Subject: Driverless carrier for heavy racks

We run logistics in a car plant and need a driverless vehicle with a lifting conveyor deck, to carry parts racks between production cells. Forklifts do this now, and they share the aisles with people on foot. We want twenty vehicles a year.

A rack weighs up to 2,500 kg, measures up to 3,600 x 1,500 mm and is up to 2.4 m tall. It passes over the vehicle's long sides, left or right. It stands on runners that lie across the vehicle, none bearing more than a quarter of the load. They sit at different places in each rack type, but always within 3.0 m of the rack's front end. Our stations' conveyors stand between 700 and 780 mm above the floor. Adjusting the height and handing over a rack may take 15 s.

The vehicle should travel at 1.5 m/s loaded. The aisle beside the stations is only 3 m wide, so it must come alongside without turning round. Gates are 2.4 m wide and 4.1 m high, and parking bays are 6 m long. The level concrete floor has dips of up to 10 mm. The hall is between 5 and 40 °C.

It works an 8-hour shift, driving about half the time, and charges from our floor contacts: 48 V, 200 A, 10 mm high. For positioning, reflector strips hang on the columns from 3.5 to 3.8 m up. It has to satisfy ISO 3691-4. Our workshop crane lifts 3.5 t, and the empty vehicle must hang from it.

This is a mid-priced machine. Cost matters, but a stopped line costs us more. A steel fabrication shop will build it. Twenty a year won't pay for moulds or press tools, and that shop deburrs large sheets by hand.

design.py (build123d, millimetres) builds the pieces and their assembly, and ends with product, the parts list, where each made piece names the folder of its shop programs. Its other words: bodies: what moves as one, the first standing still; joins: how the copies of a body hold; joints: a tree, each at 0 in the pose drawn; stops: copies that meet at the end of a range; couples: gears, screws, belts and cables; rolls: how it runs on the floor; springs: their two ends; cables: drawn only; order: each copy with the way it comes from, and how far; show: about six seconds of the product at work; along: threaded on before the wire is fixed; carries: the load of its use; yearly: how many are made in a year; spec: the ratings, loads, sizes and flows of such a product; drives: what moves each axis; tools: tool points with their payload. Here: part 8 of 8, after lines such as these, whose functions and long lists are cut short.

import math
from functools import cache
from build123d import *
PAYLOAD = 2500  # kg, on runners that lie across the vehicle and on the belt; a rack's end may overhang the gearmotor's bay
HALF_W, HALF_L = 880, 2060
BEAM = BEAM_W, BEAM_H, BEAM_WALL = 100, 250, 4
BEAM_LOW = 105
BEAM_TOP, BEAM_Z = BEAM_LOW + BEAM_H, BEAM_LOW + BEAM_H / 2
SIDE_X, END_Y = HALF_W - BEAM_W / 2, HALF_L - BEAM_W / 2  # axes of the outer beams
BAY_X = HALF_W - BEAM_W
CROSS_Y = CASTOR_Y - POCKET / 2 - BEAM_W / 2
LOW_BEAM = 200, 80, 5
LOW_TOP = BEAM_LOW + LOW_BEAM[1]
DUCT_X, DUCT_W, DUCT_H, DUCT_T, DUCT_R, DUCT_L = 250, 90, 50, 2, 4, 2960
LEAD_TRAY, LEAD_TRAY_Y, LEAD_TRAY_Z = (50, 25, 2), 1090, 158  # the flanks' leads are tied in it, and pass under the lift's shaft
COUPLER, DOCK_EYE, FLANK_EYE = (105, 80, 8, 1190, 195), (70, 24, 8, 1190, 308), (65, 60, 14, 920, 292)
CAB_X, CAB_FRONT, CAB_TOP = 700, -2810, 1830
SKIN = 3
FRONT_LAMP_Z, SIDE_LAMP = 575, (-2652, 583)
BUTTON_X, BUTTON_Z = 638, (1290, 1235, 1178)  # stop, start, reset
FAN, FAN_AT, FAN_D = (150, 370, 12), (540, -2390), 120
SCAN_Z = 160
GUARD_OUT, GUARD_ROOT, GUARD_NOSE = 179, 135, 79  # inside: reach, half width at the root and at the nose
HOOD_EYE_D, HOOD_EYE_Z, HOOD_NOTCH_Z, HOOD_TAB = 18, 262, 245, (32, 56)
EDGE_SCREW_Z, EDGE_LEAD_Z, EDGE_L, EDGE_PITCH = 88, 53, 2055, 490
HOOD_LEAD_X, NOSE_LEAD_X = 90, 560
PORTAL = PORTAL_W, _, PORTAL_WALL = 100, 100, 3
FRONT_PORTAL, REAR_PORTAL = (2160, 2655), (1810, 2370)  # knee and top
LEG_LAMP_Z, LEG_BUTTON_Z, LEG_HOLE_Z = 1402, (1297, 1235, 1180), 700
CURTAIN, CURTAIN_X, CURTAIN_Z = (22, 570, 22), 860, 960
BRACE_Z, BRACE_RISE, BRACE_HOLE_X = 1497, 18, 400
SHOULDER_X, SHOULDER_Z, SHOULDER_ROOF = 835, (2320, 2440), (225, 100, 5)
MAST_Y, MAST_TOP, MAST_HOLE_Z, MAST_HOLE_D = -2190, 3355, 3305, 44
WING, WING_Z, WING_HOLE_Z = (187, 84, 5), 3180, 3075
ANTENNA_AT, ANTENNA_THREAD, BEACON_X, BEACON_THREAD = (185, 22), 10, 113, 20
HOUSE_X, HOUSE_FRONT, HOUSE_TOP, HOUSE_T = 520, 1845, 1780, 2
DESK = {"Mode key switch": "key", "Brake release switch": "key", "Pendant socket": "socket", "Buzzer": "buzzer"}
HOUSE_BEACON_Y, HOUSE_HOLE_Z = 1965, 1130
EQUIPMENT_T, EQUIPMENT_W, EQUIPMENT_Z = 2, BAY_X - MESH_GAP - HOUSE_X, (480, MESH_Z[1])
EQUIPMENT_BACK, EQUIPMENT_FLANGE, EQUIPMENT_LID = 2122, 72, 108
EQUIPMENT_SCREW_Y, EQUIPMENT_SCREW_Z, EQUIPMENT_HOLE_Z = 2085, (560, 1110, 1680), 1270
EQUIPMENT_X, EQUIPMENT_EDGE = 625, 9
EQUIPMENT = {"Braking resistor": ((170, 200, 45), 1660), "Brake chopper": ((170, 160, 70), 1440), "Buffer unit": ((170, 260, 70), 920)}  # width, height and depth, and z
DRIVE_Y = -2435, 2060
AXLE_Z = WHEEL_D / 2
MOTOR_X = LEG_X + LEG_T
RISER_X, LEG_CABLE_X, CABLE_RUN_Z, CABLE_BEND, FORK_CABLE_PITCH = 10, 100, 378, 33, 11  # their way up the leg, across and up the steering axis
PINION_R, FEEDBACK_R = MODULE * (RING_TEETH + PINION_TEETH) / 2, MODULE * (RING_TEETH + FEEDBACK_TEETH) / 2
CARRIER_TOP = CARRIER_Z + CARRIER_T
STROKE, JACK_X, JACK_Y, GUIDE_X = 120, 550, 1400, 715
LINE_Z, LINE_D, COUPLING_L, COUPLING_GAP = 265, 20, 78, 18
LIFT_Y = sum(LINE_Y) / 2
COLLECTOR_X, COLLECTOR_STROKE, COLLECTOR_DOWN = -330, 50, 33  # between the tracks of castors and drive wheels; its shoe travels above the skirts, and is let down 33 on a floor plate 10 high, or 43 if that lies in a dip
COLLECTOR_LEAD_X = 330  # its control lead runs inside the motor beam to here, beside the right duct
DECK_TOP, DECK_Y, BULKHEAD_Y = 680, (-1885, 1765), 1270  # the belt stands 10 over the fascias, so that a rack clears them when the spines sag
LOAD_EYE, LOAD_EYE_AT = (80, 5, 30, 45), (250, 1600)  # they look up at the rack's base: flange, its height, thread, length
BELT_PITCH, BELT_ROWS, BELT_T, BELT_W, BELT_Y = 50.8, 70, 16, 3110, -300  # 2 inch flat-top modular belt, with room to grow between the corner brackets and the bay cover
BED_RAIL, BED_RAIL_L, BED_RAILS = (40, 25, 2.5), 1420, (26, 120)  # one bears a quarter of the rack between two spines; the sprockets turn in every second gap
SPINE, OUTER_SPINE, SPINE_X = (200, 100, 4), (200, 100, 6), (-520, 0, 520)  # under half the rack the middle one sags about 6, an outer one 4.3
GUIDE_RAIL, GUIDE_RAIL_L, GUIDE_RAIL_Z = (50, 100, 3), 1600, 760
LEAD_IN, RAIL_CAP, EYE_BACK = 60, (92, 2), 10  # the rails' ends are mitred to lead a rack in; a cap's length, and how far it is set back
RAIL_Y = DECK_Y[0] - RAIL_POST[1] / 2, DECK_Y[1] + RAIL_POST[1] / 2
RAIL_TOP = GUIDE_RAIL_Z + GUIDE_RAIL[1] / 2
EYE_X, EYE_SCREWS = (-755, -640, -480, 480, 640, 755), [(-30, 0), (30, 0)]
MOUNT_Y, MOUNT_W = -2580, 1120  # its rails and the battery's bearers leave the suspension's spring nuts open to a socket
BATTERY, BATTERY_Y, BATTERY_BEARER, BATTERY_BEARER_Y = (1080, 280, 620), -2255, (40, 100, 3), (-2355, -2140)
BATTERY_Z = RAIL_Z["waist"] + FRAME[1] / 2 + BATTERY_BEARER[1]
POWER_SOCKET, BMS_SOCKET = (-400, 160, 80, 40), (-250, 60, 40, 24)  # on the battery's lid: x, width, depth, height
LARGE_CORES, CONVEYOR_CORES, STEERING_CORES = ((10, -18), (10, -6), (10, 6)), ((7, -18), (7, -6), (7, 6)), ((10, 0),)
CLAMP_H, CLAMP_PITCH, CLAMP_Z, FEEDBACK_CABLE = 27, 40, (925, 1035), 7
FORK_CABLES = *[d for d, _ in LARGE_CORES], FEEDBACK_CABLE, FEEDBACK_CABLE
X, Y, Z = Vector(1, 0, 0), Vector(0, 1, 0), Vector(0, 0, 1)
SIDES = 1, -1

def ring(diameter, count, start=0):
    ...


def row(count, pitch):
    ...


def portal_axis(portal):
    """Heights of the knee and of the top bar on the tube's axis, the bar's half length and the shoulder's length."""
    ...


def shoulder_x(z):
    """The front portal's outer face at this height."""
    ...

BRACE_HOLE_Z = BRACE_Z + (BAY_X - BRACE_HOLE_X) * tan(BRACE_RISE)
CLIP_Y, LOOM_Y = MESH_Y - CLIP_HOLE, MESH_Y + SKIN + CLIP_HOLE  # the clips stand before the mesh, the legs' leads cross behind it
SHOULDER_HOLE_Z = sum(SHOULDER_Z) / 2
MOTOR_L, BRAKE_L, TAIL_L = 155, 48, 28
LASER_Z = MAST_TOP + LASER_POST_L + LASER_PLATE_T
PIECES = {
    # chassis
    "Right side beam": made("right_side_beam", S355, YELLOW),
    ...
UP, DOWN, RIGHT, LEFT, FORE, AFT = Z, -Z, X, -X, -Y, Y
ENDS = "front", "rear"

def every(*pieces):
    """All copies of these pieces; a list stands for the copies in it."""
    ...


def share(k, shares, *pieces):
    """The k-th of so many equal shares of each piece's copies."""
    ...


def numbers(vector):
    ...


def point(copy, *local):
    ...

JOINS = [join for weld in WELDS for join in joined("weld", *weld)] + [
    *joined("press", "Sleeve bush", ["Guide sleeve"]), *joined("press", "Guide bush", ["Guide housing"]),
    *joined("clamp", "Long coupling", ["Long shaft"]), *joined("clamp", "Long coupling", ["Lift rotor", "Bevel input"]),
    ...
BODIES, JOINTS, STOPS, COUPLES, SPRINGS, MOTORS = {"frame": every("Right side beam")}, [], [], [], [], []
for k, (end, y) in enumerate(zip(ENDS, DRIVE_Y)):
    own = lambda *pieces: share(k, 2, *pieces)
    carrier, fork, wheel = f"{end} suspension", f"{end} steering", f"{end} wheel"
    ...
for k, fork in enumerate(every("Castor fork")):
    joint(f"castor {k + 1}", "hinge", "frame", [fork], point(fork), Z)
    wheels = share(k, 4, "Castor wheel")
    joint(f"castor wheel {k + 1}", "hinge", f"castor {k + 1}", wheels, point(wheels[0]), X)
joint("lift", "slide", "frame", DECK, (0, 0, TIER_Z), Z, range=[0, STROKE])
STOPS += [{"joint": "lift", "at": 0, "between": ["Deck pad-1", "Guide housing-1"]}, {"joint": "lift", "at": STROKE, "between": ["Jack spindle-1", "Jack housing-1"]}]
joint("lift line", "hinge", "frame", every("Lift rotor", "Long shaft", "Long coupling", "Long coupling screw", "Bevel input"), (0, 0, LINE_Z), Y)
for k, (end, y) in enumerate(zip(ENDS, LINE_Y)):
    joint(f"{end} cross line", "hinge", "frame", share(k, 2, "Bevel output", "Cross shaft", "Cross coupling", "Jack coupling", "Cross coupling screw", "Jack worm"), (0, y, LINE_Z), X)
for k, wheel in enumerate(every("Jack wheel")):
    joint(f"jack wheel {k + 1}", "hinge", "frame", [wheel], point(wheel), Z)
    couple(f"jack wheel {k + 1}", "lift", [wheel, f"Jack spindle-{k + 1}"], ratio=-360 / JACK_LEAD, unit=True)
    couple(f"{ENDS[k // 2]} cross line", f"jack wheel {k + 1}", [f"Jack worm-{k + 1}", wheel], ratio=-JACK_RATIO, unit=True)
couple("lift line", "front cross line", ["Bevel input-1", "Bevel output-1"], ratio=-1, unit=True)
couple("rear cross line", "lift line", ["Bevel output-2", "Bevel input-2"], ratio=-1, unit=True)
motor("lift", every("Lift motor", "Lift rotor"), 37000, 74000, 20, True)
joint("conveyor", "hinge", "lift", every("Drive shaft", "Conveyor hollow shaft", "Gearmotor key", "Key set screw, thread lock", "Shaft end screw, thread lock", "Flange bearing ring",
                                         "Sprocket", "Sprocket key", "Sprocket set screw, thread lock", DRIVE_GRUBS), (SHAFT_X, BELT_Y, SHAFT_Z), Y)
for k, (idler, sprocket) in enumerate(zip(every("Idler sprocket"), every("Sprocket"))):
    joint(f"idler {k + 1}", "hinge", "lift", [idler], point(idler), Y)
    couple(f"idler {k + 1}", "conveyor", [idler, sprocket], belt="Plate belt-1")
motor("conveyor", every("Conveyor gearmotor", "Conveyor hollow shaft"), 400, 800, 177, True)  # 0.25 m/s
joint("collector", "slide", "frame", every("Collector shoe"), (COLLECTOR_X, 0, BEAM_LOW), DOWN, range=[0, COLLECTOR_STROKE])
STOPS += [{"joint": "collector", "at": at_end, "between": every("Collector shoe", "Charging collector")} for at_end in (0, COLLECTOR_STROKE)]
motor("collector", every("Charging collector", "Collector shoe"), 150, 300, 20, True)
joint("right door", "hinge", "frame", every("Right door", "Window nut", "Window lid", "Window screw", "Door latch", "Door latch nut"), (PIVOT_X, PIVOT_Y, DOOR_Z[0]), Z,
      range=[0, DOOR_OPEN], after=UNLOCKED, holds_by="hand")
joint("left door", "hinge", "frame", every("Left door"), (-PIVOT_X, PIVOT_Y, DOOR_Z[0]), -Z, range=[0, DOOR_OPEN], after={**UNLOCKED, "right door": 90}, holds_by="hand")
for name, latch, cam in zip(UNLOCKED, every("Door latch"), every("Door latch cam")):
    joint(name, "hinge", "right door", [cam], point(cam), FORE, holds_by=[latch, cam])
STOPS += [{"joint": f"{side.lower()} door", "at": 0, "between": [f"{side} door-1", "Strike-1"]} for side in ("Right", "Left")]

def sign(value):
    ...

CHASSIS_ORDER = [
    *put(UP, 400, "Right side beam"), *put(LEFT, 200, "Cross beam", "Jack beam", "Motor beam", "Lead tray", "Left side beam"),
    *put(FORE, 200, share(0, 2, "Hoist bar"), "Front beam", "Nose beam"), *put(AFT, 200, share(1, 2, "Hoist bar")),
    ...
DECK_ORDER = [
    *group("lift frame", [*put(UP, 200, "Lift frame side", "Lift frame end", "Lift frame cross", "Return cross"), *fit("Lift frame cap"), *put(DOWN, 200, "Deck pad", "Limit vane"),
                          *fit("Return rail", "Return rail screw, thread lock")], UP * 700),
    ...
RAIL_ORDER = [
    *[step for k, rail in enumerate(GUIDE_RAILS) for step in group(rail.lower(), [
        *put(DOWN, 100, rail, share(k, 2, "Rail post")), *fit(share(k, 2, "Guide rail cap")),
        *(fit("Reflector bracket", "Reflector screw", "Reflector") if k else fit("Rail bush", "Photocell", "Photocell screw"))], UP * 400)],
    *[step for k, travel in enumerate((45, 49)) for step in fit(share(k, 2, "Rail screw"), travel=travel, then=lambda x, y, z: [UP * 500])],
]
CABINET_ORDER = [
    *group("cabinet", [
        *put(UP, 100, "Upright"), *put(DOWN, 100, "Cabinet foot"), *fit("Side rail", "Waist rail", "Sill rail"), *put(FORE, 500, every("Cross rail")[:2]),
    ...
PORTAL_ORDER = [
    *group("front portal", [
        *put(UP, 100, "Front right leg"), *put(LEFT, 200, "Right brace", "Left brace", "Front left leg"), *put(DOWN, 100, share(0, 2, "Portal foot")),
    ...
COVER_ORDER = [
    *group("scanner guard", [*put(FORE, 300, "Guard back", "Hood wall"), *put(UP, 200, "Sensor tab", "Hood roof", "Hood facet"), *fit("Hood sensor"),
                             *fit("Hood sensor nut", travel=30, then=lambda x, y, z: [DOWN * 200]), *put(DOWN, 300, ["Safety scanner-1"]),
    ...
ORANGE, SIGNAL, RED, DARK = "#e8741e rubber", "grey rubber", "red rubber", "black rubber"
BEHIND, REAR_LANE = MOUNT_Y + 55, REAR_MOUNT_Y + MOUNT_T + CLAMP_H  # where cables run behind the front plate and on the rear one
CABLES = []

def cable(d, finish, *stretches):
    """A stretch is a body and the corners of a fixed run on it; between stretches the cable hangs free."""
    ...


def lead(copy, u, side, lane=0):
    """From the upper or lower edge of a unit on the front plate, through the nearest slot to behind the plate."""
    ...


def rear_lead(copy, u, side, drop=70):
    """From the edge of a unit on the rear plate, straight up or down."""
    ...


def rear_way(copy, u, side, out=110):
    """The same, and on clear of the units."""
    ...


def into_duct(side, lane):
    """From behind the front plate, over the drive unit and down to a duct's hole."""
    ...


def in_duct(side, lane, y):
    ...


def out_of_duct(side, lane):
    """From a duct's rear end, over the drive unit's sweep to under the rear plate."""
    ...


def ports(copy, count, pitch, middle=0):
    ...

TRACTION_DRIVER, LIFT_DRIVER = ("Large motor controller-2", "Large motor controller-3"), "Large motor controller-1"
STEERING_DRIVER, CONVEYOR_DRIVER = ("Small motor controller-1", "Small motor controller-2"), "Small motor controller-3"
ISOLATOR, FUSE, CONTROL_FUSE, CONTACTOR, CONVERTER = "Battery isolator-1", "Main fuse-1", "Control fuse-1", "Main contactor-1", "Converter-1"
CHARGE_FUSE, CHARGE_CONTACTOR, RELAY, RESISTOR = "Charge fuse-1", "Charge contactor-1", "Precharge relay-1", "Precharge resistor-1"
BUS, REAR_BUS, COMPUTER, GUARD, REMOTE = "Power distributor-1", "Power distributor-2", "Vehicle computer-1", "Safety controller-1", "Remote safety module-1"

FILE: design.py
GUARD_PORTS, BUTTON_PORTS, SENSOR_PORTS = ports(GUARD, 31, 6.5), ports("Terminal row-1", 16, 12), ports("Terminal row-2", 16, 12)
LAMP_PORTS, REMOTE_PORTS = ports("IO board-1", 7, 4.5, 28), ports(REMOTE, 19, 16)
REAR_LAMP_PORTS, REAR_BUTTON_PORTS = ports("IO board-2", 4, 7, -28), ports("IO board-2", 4, 4.5, 17)

# battery, charging and the two distributors
SOCKET, BMS = [Vector(x, BATTERY_Y - deep / 2, BATTERY_Z + SKIN + BATTERY[2] + rise / 2) for x, _, deep, rise in (POWER_SOCKET, BMS_SOCKET)]
for s, port in zip(SIDES, ((COMPUTER, 105), next(GUARD_PORTS))):
    cable(6, SIGNAL, [BMS + X * s * 15, (BMS.X + s * 15, BEHIND + 45, BMS.Z), *lead(*port, -1, 45)[::-1]])
for s, colour, charger in zip(SIDES, (RED, DARK), ((CHARGE_CONTACTOR, 0, -1), (ISOLATOR, -33, -1))):
    x = point(ISOLATOR)[0] + s * 15
    cable(12, colour, [(x, SOCKET.Y, SOCKET.Z), (x, BEHIND, SOCKET.Z), *lead(ISOLATOR, s * 15, 1)[::-1]])
    lane, hole = (s * 22, -12), COLLECTOR_X + s * 10
    cable(12, colour, [*lead(*charger, 20), *into_duct(-1, lane), in_duct(-1, lane, -400), (lane[0] - DUCT_X, -250, 310 + s * 8), (hole, 0, 310 + s * 8), (hole, 0, BEAM_LOW)])
    lane = (s * 7, -23)
    cable(12, colour, [*lead(BUS, -70 + s * 10, 1, s * 8), *into_duct(-1, lane), *out_of_duct(-1, lane), rear_lead(REAR_BUS, lane[0], -1)[0]])
    for u, driver, v, lane in ((-25, LIFT_DRIVER, 60, 24), (5, TRACTION_DRIVER[0], 65, 6)):
        cable(10, colour, lead(BUS, u + s * 6, 1, lane + s * 5) + lead(driver, v + s * 6, -1, lane + s * 5)[::-1])
    for k, (d, driver) in enumerate(((10, TRACTION_DRIVER[1]), (5, STEERING_DRIVER[1]), (7, CONVEYOR_DRIVER))):
        out = 125 + 24 * k + s * 6
        cable(d, colour, rear_way(REAR_BUS, 90 - 30 * k + s * 6, 1, out) + rear_way(driver, -40 + s * 6, 1, out)[::-1])
for d, colour, start, end, lane in (
        (12, RED, (ISOLATOR, 18, -1), (FUSE, 0, -1), -14), (12, RED, (FUSE, 0, 1), (CONTACTOR, -25, 1), -14), (12, RED, (CONTACTOR, 0, -1), (BUS, -80, -1), -14),
        (12, RED, (ISOLATOR, 33, -1), (CHARGE_FUSE, 0, -1), 35), (12, RED, (CHARGE_FUSE, 0, 1), (CHARGE_CONTACTOR, -10, 1), -14),
        (6, SIGNAL, (*next(GUARD_PORTS), -1), (CHARGE_CONTACTOR, 25, 1), 20),
        (12, DARK, (ISOLATOR, -18, -1), (BUS, -50, -1), 4), (6, RED, (FUSE, 18, 1), (CONTROL_FUSE, 5, 1), -28),
        (6, RED, (CONTROL_FUSE, 14, -1), (RELAY, 0, -1), -20), (6, RED, (RELAY, 10, 1), (RESISTOR, -15, -1), 48), (6, RED, (RESISTOR, 15, -1), (BUS, 45, 1), 40),
        (6, SIGNAL, (*next(GUARD_PORTS), -1), (RELAY, -10, 1), -22),
        (6, RED, (CONTROL_FUSE, 5, -1), (CONVERTER, -60, -1), -28), (6, DARK, (BUS, 60, -1), (CONVERTER, -75, -1), 4), (10, DARK, (BUS, 90, 1), (STEERING_DRIVER[0], -45, -1), -16),
        (8, DARK, (CONVERTER, -60, 1), ("Terminal row-2", 100, -1), 10), (8, DARK, ("Terminal row-2", -90, 1), ("Terminal row-1", 90, 1), 0),
        (6, SIGNAL, ("Terminal row-1", -90, 1), (COMPUTER, 90, -1), 0), (6, SIGNAL, ("Terminal row-2", 80, 1), ("IO board-1", -45, -1), 0),
        (6, SIGNAL, (*next(BUTTON_PORTS), -1), (*next(GUARD_PORTS), -1), -20), (6, SIGNAL, (COMPUTER, -90, -1), (*next(GUARD_PORTS), -1), -20),
        (6, SIGNAL, (COMPUTER, 60, -1), ("Radio-1", 0, -1), 10), (6, SIGNAL, (COMPUTER, 20, -1), ("IO board-1", -34, -1), 30),
        (6, SIGNAL, (*next(GUARD_PORTS), -1), (CONTACTOR, 25, 1), -30), (6, SIGNAL, (*next(GUARD_PORTS), -1), (LIFT_DRIVER, 80, 1), -10),
        (6, SIGNAL, (*next(GUARD_PORTS), -1), (TRACTION_DRIVER[0], -80, 1), 0), (6, SIGNAL, (*next(GUARD_PORTS), -1), (STEERING_DRIVER[0], -60, 1), 10)):
    cable(d, colour, lead(*start, lane) + lead(*end, lane)[::-1])
for k, driver in enumerate((TRACTION_DRIVER[1], STEERING_DRIVER[1], CONVEYOR_DRIVER)):
    cable(6, SIGNAL, rear_way(REMOTE, -120 + 30 * k, 1) + rear_way(driver, 30, 1)[::-1])
cable(6, SIGNAL, rear_lead(REMOTE, -150, -1, 40) + rear_lead("IO board-2", 44, -1, 45)[::-1])

# the right duct: the rear control cable, then one lane for each sensor in the chassis
LANES = iter([(u, v - 6) for v, _ in row(4, 11) for u, _ in row(4, 11)])
lane = next(LANES)
cable(10, SIGNAL, [*lead(*next(GUARD_PORTS), -1), *into_duct(1, lane), *out_of_duct(1, lane), (DUCT_X + lane[0], REAR_LANE, 850), (DUCT_X, REAR_LANE + 110, 950),
                   *rear_way(*next(REMOTE_PORTS), -1)[::-1]])


def to_cabinet(d, start, port):
    """From a part in the chassis over the right duct's wall, and along the duct."""
    lane, (_, y, over) = next(LANES), start[-1]
    x, _, z = in_duct(1, lane, y)
    cable(d, SIGNAL, [*start, (x, y, over), (x, y - 200, z), *into_duct(1, lane)[::-1], *lead(*port, -1)[::-1]])


def along_tray(s, y, place):
    """From beside a side beam into the nearer lead tray, at its place across it, and up again beside the right duct."""
    y, z, x = sign(y) * LEAD_TRAY_Y + place, LEAD_TRAY_Z + LEAD_TRAY[2] + 2.5, DUCT_X + s * 80
    return [(s * 745, y, LOW_TOP + 25), (s * 690, y, z), (x, y, z), (x, y, LINE_Z)]


for s in SIDES:
    for y, _ in row(2, HALF_L):
        to_cabinet(4, [(s * (HALF_W + 4), y, EDGE_LEAD_Z), (s * 760, y, EDGE_LEAD_Z), (s * 760, y, LOW_TOP + 25), *along_tray(s, y, -4 * sign(y))], next(GUARD_PORTS))
    for (_, _, _, y, z), owner, place in ((COUPLER, SENSOR_PORTS, 12), (DOCK_EYE, GUARD_PORTS, 4), (FLANK_EYE, GUARD_PORTS, -12)):
        to_cabinet(4, [(s * HALF_W, y, z), (s * 755, y, z), *along_tray(s, y, place)], next(owner))
for switch in every("Lift limit switch"):
    x, y, z = point(switch, 0, 0, 150)
    to_cabinet(4, [point(switch, 0, 0, 90), (x, y, z), (x - 100, y, LINE_Z + 10)], next(SENSOR_PORTS))
BEAM_WAY_Z = LOW_TOP - LOW_BEAM[1] / 2
to_cabinet(5, [(COLLECTOR_X, -14, BEAM_LOW), (COLLECTOR_X, -14, BEAM_WAY_Z), (COLLECTOR_LEAD_X, -14, BEAM_WAY_Z), (COLLECTOR_LEAD_X, -14, LINE_Z)], next(SENSOR_PORTS))

# lift motor
for (d, u), (v, _) in zip(LARGE_CORES, row(3, 10.5)):
    lane, y = (v, -10), LIFT_Y - 2 * v
    cable(d, ORANGE, [(-100, y, 290), (v - DUCT_X, y, 290), in_duct(-1, lane, -250), *into_duct(-1, lane)[::-1], *lead(LIFT_DRIVER, u, -1)[::-1]])
to_cabinet(FEEDBACK_CABLE, [(42, LIFT_Y - 182, LINE_Z), (120, LIFT_Y - 182, LINE_Z)], (LIFT_DRIVER, -60))

# drive units
GLAND_Z = AXLE_Z + 110
for k, (end, y) in enumerate(zip(ENDS, DRIVE_Y)):
    def arrival(copy, u, side=-1):
        """The fixed run from under a mounting plate up to a unit; the motors' cables pass their clamps."""
        if not k:
            *rest, (x, lane_y, z) = lead(copy, u, side, (MOUNT_Y + CLAMP_H - BEHIND) * ("motor" in copy))
            return [(x, lane_y, CLAMP_Z[0] - 15), (x, lane_y, z), *rest[::-1]]
        if copy == REMOTE:
            *rest, (x, lane_y, z) = rear_way(copy, u, side)
            return [(x, lane_y, 900), (x, lane_y, z), *rest[::-1]]
        return rear_lead(copy, u, side, 150)[::-1]

    def up_fork(v):
        """Through the leg's clamp and the liner to the steering axis; the 450 and more from there to the plate's clamp take the twist."""
        return [(LEG_CABLE_X, y + v, GLAND_Z), (LEG_CABLE_X, y + v, CABLE_RUN_Z), (RISER_X, y + v, CABLE_RUN_Z), (RISER_X, y + v, CARRIER_TOP)]

    *across, last = [v for v, _ in row(len(FORK_CABLES), FORK_CABLE_PITCH)]
    for (d, u), colour, v in zip((*LARGE_CORES, (FEEDBACK_CABLE, CLAMP_PITCH)), (ORANGE, ORANGE, ORANGE, SIGNAL), across):
        cable(d, colour, (f"{end} steering", [(MOTOR_X + 70, y + v, GLAND_Z), *up_fork(v)]), arrival(TRACTION_DRIVER[k], -u))
    tail, (x, lane_y, z) = MOTOR_X + MOTOR_L + BRAKE_L + TAIL_L / 2, point(f"Encoder cable clamp-{k + 1}", CLAMP_PITCH / 2, 0, CLAMP_H)
    onward = rear_way(*next(REMOTE_PORTS), -1) if k else lead(*next(GUARD_PORTS), -1)
    cable(FEEDBACK_CABLE, SIGNAL, (f"{end} steering", [(tail, y, AXLE_Z + 29), (tail, y, 255), (tail - 50, y + 42, GLAND_Z), (MOTOR_X + 62, y + 42, GLAND_Z), *up_fork(last)]),
          [(x, lane_y, z - 15), (x, lane_y, z + 200), *onward[::-1]])
    for d, colour, z, u in ((10, ORANGE, 212, 0), (FEEDBACK_CABLE, SIGNAL, 228, CLAMP_PITCH)):
        plug = Vector(18, y + PINION_R - 55, CARRIER_TOP + z)
        cable(d, colour, (f"{end} suspension", [plug, plug + X * 50, plug + X * 50 - Y * 40]), arrival(STEERING_DRIVER[k], u))
    for sensor, top, owner in zip(share(k, 2, "Steering encoder", "Steering limit switch"), (70, 90, 90), (GUARD_PORTS, SENSOR_PORTS, SENSOR_PORTS)):
        cable(4, SIGNAL, (f"{end} suspension", [point(sensor, 0, 0, top), point(sensor, 0, 0, top + 20), point(sensor, 20, -35, top + 20)]), arrival(*next(REMOTE_PORTS if k else owner)))

# deck: hanging loops take up the lift's stroke
for (d, u), colour, (v, _) in zip((*CONVEYOR_CORES, (FEEDBACK_CABLE, CLAMP_PITCH)), (ORANGE, ORANGE, ORANGE, SIGNAL), row(4, 10)):
    box, x = Vector(point("Conveyor gearmotor-1", -290, 0, 195)) + X * v, v - DUCT_X - 45
    cable(d, colour, ("lift", [box, (box.X, CROSS_Y + 80, box.Z), (x, CROSS_Y + 80, box.Z), (x, CROSS_Y + 80, 240)]),
          [(x, REAR_LANE - 35, 280), (x, REAR_LANE - 35, 760), *rear_lead(CONVEYOR_DRIVER, u, -1, 200)[::-1]])
BOX, LOOP_Y = Vector(point("Deck sensor box-1", 0, 0, 14)), -HALF_L + BEAM_W + 25
lane = next(LANES)
x, _, z = in_duct(1, lane, 0)
cable(7, SIGNAL, ("lift", [BOX - Z * 30, BOX - Z * 70, (-60, LOOP_Y, 400), (-60, LOOP_Y, 260)]),
      [(140, LOOP_Y + 10, 270), (140, LOOP_Y + 10, 330), (x, LOOP_Y + 50, 330), (x, LOOP_Y + 50, z), *into_duct(1, lane)[::-1], *lead(*next(SENSOR_PORTS), -1)[::-1]])
for x, (u, v) in zip(EYE_X, ring(12, len(EYE_X))):
    z = GUIDE_RAIL_Z + 2 * u
    cable(4, SIGNAL, ("lift", [(x, RAIL_Y[0] - EYE_BACK, RAIL_TOP), (x, RAIL_Y[0] - EYE_BACK, z), (BOX.X + u, RAIL_Y[0] + v, z), (BOX.X + u, RAIL_Y[0] + v, 690), (BOX.X + 6 * u, BOX.Y, 630), (BOX.X + 6 * u, BOX.Y, BOX.Z + 30)]))

# cabinet
for s in SIDES:
    for z, group_of in zip(BUTTON_Z, (GUARD_PORTS, BUTTON_PORTS, BUTTON_PORTS)):
        cable(5, SIGNAL, [(s * BUTTON_X, CAB_FRONT + 40, z), (s * BUTTON_X, BEHIND, z), *lead(*next(group_of), -1)[::-1]])
    y, z = SIDE_LAMP
    cable(4, SIGNAL, [(s * CAB_X, y, z), (s * 600, y, z), (s * 600, BEHIND, z), (s * 600, BEHIND, 1100), *lead(*next(LAMP_PORTS), -1)[::-1]])
    edge = share(s < 0, 2, "Nose safety edge")[0]
    cable(4, SIGNAL, [point(edge, 0, EDGE_LEAD_Z - EDGE_SCREW_Z, 4), point(edge, 0, EDGE_LEAD_Z - EDGE_SCREW_Z, -50), (s * NOSE_LEAD_X, DRIVE_Y[0], EDGE_LEAD_Z),
                      (s * NOSE_LEAD_X, DRIVE_Y[0], 1000), *lead(*next(GUARD_PORTS), -1)[::-1]])
INSIDE_FRONT = CAB_FRONT + 60
cable(4, SIGNAL, [(0, CAB_FRONT, FRONT_LAMP_Z), (0, INSIDE_FRONT, FRONT_LAMP_Z), (300, INSIDE_FRONT + 100, 640), (300, BEHIND, 640), (300, BEHIND, 900), *lead(*next(LAMP_PORTS), -1)[::-1]])
cable(7, SIGNAL, [(15, CAB_FRONT, SCAN_Z + 85), (15, INSIDE_FRONT, SCAN_Z + 85), (-200, INSIDE_FRONT, 640), (-200, BEHIND, 640), (-200, BEHIND, 900), *lead(*next(GUARD_PORTS), -1)[::-1]])
HOOD_Y = CAB_FRONT - GUARD_OUT + 11
cable(4, SIGNAL, [(HOOD_EYE_D / 2, HOOD_Y, HOOD_EYE_Z), (72, HOOD_Y, HOOD_EYE_Z), (HOOD_LEAD_X, HOOD_Y + 90, HOOD_EYE_Z), (HOOD_LEAD_X, INSIDE_FRONT, HOOD_EYE_Z),
                  (200, INSIDE_FRONT, 640), (200, BEHIND, 640), (200, BEHIND, 900), *lead(*next(SENSOR_PORTS), -1)[::-1]])
cable(4, SIGNAL, [(*FAN_AT, CAB_TOP - 40), (*FAN_AT, 1600), (FAN_AT[0], BEHIND, 1520), *lead(*next(LAMP_PORTS), -1)[::-1]])


# mast
def down_mast(u, v, port):
    *rest, (x, y, z) = lead(*port, -1)
    return [(u, MAST_Y + v, 1560 + v), (x, y, 1560 + v), (x, y, z), *rest[::-1]]


cable(8, ORANGE, [(52, MAST_Y + 55, LASER_Z + 10), (80, MAST_Y + 88, LASER_Z + 10), (108, MAST_Y + 122, MAST_TOP + 105), (95, MAST_Y + 122, MAST_TOP + 45),
                  (30, MAST_Y + 118, MAST_TOP - 5), (0, MAST_Y + 100, MAST_HOLE_Z),
                  (0, MAST_Y + 15, MAST_HOLE_Z), *down_mast(0, 15, (COMPUTER, -20))])
(x, y), foot, entry = ANTENNA_AT, WING_Z + WING[2] - 30, MAST_HOLE_Z - 10
cable(5, DARK, [(-x, MAST_Y + y, foot), (-x, MAST_Y + y, foot - 35), (-110, MAST_Y, WING_HOLE_Z), (-15, MAST_Y, WING_HOLE_Z), *down_mast(-15, 0, ("Radio-1", -30))])
cable(5, SIGNAL, [(x, MAST_Y + y, foot), (x, MAST_Y + y, foot - 20), (x - 45, MAST_Y + 62, foot - 10), (45, MAST_Y + 75, WING_Z + 20), (12, MAST_Y + 80, entry), (12, MAST_Y + 4, entry),
                  *down_mast(12, 4, ("Radio-1", 30))])
cable(4, SIGNAL, [(BEACON_X, MAST_Y, foot + 16), (BEACON_X, MAST_Y, foot - 2), (BEACON_X - 30, MAST_Y + 56, foot + 2), (20, MAST_Y + 65, WING_Z + 20), (-10, MAST_Y + 75, entry),
                  (-10, MAST_Y - 12, entry), *down_mast(-10, -12, next(LAMP_PORTS))])

for s in SIDES:
    (x, y, z), lane = point(share(s < 0, 2, "Load sensor")[0], 0, 0, -LOAD_EYE[3]), 3 * s - DUCT_X - 70
    cable(4, SIGNAL, ("lift", [(x, y, z), (x, y, z - 60 - 3 * s), (lane, y, z - 60 - 3 * s), (lane, y + 40, 400), (lane, y + 40, 240)]),
          [(lane, REAR_LANE - 35, 280), (lane, REAR_LANE - 35, 760), (lane, REAR_LANE + 110, 900), *rear_way(*next(REMOTE_PORTS), -1)[::-1]])

# equipment trays
for s in SIDES:
    edge = lambda name, side: EQUIPMENT[name][1] + side * EQUIPMENT[name][0][1] / 2
    through = lambda y, z, x: [(s * (HOUSE_X - 70), y, z), (s * x, y, z)]
    for pole, colour in zip(SIDES, (RED, DARK)):
        x, y, z = EQUIPMENT_X - 20 * pole, EQUIPMENT_SCREW_Y - 3, EQUIPMENT_HOLE_Z + 4.3 * pole
        cable(8, colour, [*rear_way(REAR_BUS, 20 * s - 50 + 6 * pole, 1, y - REAR_LANE + 10 * pole), *through(y, z, x), (s * x, y, edge("Brake chopper", -1))])
        face, top, x = EQUIPMENT_BACK - EQUIPMENT_T - EQUIPMENT["Braking resistor"][0][2], edge("Braking resistor", 1) - 20, EQUIPMENT_X + 4 * pole
        cable(6, "white rubber", [(s * (x - 55), face, top), (s * (x - 55), face - 35, top), (s * (x + 50), face - 35, top - 165), (s * (x + 50), face - 10, edge("Brake chopper", 1))])
    y = EQUIPMENT_SCREW_Y + 5.5
    cable(7, RED, [*rear_way(*next(REMOTE_PORTS), -1, y - REAR_LANE), *through(y, EQUIPMENT_HOLE_Z, EQUIPMENT_X - 50), (s * (EQUIPMENT_X - 50), y, edge("Buffer unit", 1))])

# portals
def leg_parts(s, y):
    """Starts of the leads inside a leg: stop, start and reset button, lamp, light curtain."""
    starts = [[(s * (HALF_W + SKIN - 40), y, z), (s * (BAY_X + 22), y, z)] for z in LEG_BUTTON_Z] + [[(s * (HALF_W + SKIN), y, LEG_LAMP_Z), (s * (BAY_X + 35), y, LEG_LAMP_Z)]]
    face, lane = y - sign(y) * PORTAL_W / 2, y - sign(y) * 25
    return starts + [[(s * CURTAIN_X, face, CURTAIN_Z), (s * CURTAIN_X, lane, CURTAIN_Z), (s * (BAY_X + 40), lane, CURTAIN_Z + 100)]]


for s in SIDES:
    knee = portal_axis(FRONT_PORTAL)[0]
    scanner = [(s * (SHOULDER_X + 2), -END_Y, SHOULDER_HOLE_Z), (s * (shoulder_x(SHOULDER_HOLE_Z) - PORTAL_W / 2), -END_Y, SHOULDER_HOLE_Z), (s * SIDE_X, -END_Y, knee)]
    owners = GUARD_PORTS, BUTTON_PORTS, BUTTON_PORTS, LAMP_PORTS, GUARD_PORTS, GUARD_PORTS
    for start, owner, (u, v) in zip([*leg_parts(s, -END_Y), scanner], owners, ring(20, 6)):
        *rest, (x, y, z) = lead(*next(owner), -1)
        bend_x, way_x, way_z = s * (BAY_X + 30), s * BRACE_HOLE_X + u, BRACE_HOLE_Z + v
        cable(4, SIGNAL, [*start, (bend_x, u - END_Y, BRACE_Z + v - 10), (way_x, u - END_Y, way_z), (way_x, y, way_z), (x, y, z), *rest[::-1]])
    owners = REMOTE_PORTS, REAR_BUTTON_PORTS, REAR_BUTTON_PORTS, REAR_LAMP_PORTS, REMOTE_PORTS
    for start, owner, (u, v) in zip(leg_parts(s, END_Y), owners, ring(12, 5)):
        cable(4, SIGNAL, [*start, (s * (BAY_X + 22), LOOM_Y + u, HOUSE_HOLE_Z + v), (s * (HOUSE_X - 30), LOOM_Y + u, HOUSE_HOLE_Z + v), *rear_way(*next(owner), -1)[::-1]])
    plug, (x, y, z) = [point(share(s < 0, 2, "Scanner plate")[0], s * u, SCAN_Z + 85 - BEAM_Z, 60) for u in (65, 110)]
    cable(7, SIGNAL, [plug, (x, y, z), (x, y, 800), *rear_way(*next(REMOTE_PORTS), -1)[::-1]])
cable(4, SIGNAL, [(0, HOUSE_BEACON_Y, HOUSE_TOP - 14), (0, REAR_LANE + 110, 1600), *rear_way(*next(REAR_LAMP_PORTS), -1)[::-1]])

# the operator's panel
for piece, deep in (("Touch panel", 0), *[(piece, 40) for piece in DESK]):
    cable(5, SIGNAL, [point(f"{piece}-1", 0, 0, -deep), point(f"{piece}-1", 0, 0, -90), *rear_way(*next(REAR_LAMP_PORTS if piece == "Buzzer" else REMOTE_PORTS), -1)[::-1]])

product = {
    "name": "Heavy-load AGV with lifting plate conveyor",
    "yearly": 20,
    "pieces": PIECES,
    "bodies": BODIES,
    "joins": JOINS,
    "joints": JOINTS,
    "stops": STOPS,
    "couples": COUPLES,
    "springs": SPRINGS,
    "drives": MOTORS,
    "rolls": {"along": numbers(FORE),
              "wheels": [[f"{end} wheel", f"Drive tyre-{k + 1}"] for k, end in enumerate(ENDS)] + [[f"castor wheel {k + 1}", *share(k, 4, "Castor wheel")] for k in range(4)]},
    "tools": [{"on": "Spine-1", "at": [0, BELT_Y, DECK_TOP], "payload_kg": PAYLOAD}],
    "carries": [{"on": every("Plate belt"), "newtons": round(PAYLOAD * 9.81)}],
    "cables": CABLES,
    "order": CHASSIS_ORDER + DECK_ORDER + CABINET_ORDER + PORTAL_ORDER + RAIL_ORDER + COVER_ORDER,
    "show": [
        {"move": {"roll": 1500}, "seconds": 1.5},
        {"move": {"front steering": 90, "rear steering": 90}, "seconds": 1},
        {"move": {"lift": STROKE}, "seconds": 1.2},
        {"move": {"conveyor": 720}, "seconds": 1.5, "steady": True},
        {"move": {"lift": 0, "front steering": 0, "rear steering": 0, "collector": COLLECTOR_DOWN}, "seconds": 1},
    ],
    "spec": {"grams": 3_300_000, "volts": 48, "run_hours": 8,
             "loads": [{"on": "Plate belt-1", "newtons": round(PAYLOAD * 9.81 / 4), "way": numbers(DOWN), "at": [SPINE_X[2] / 2, BELT_Y + BED_RAILS[1] / 2, DECK_TOP]}]},
}
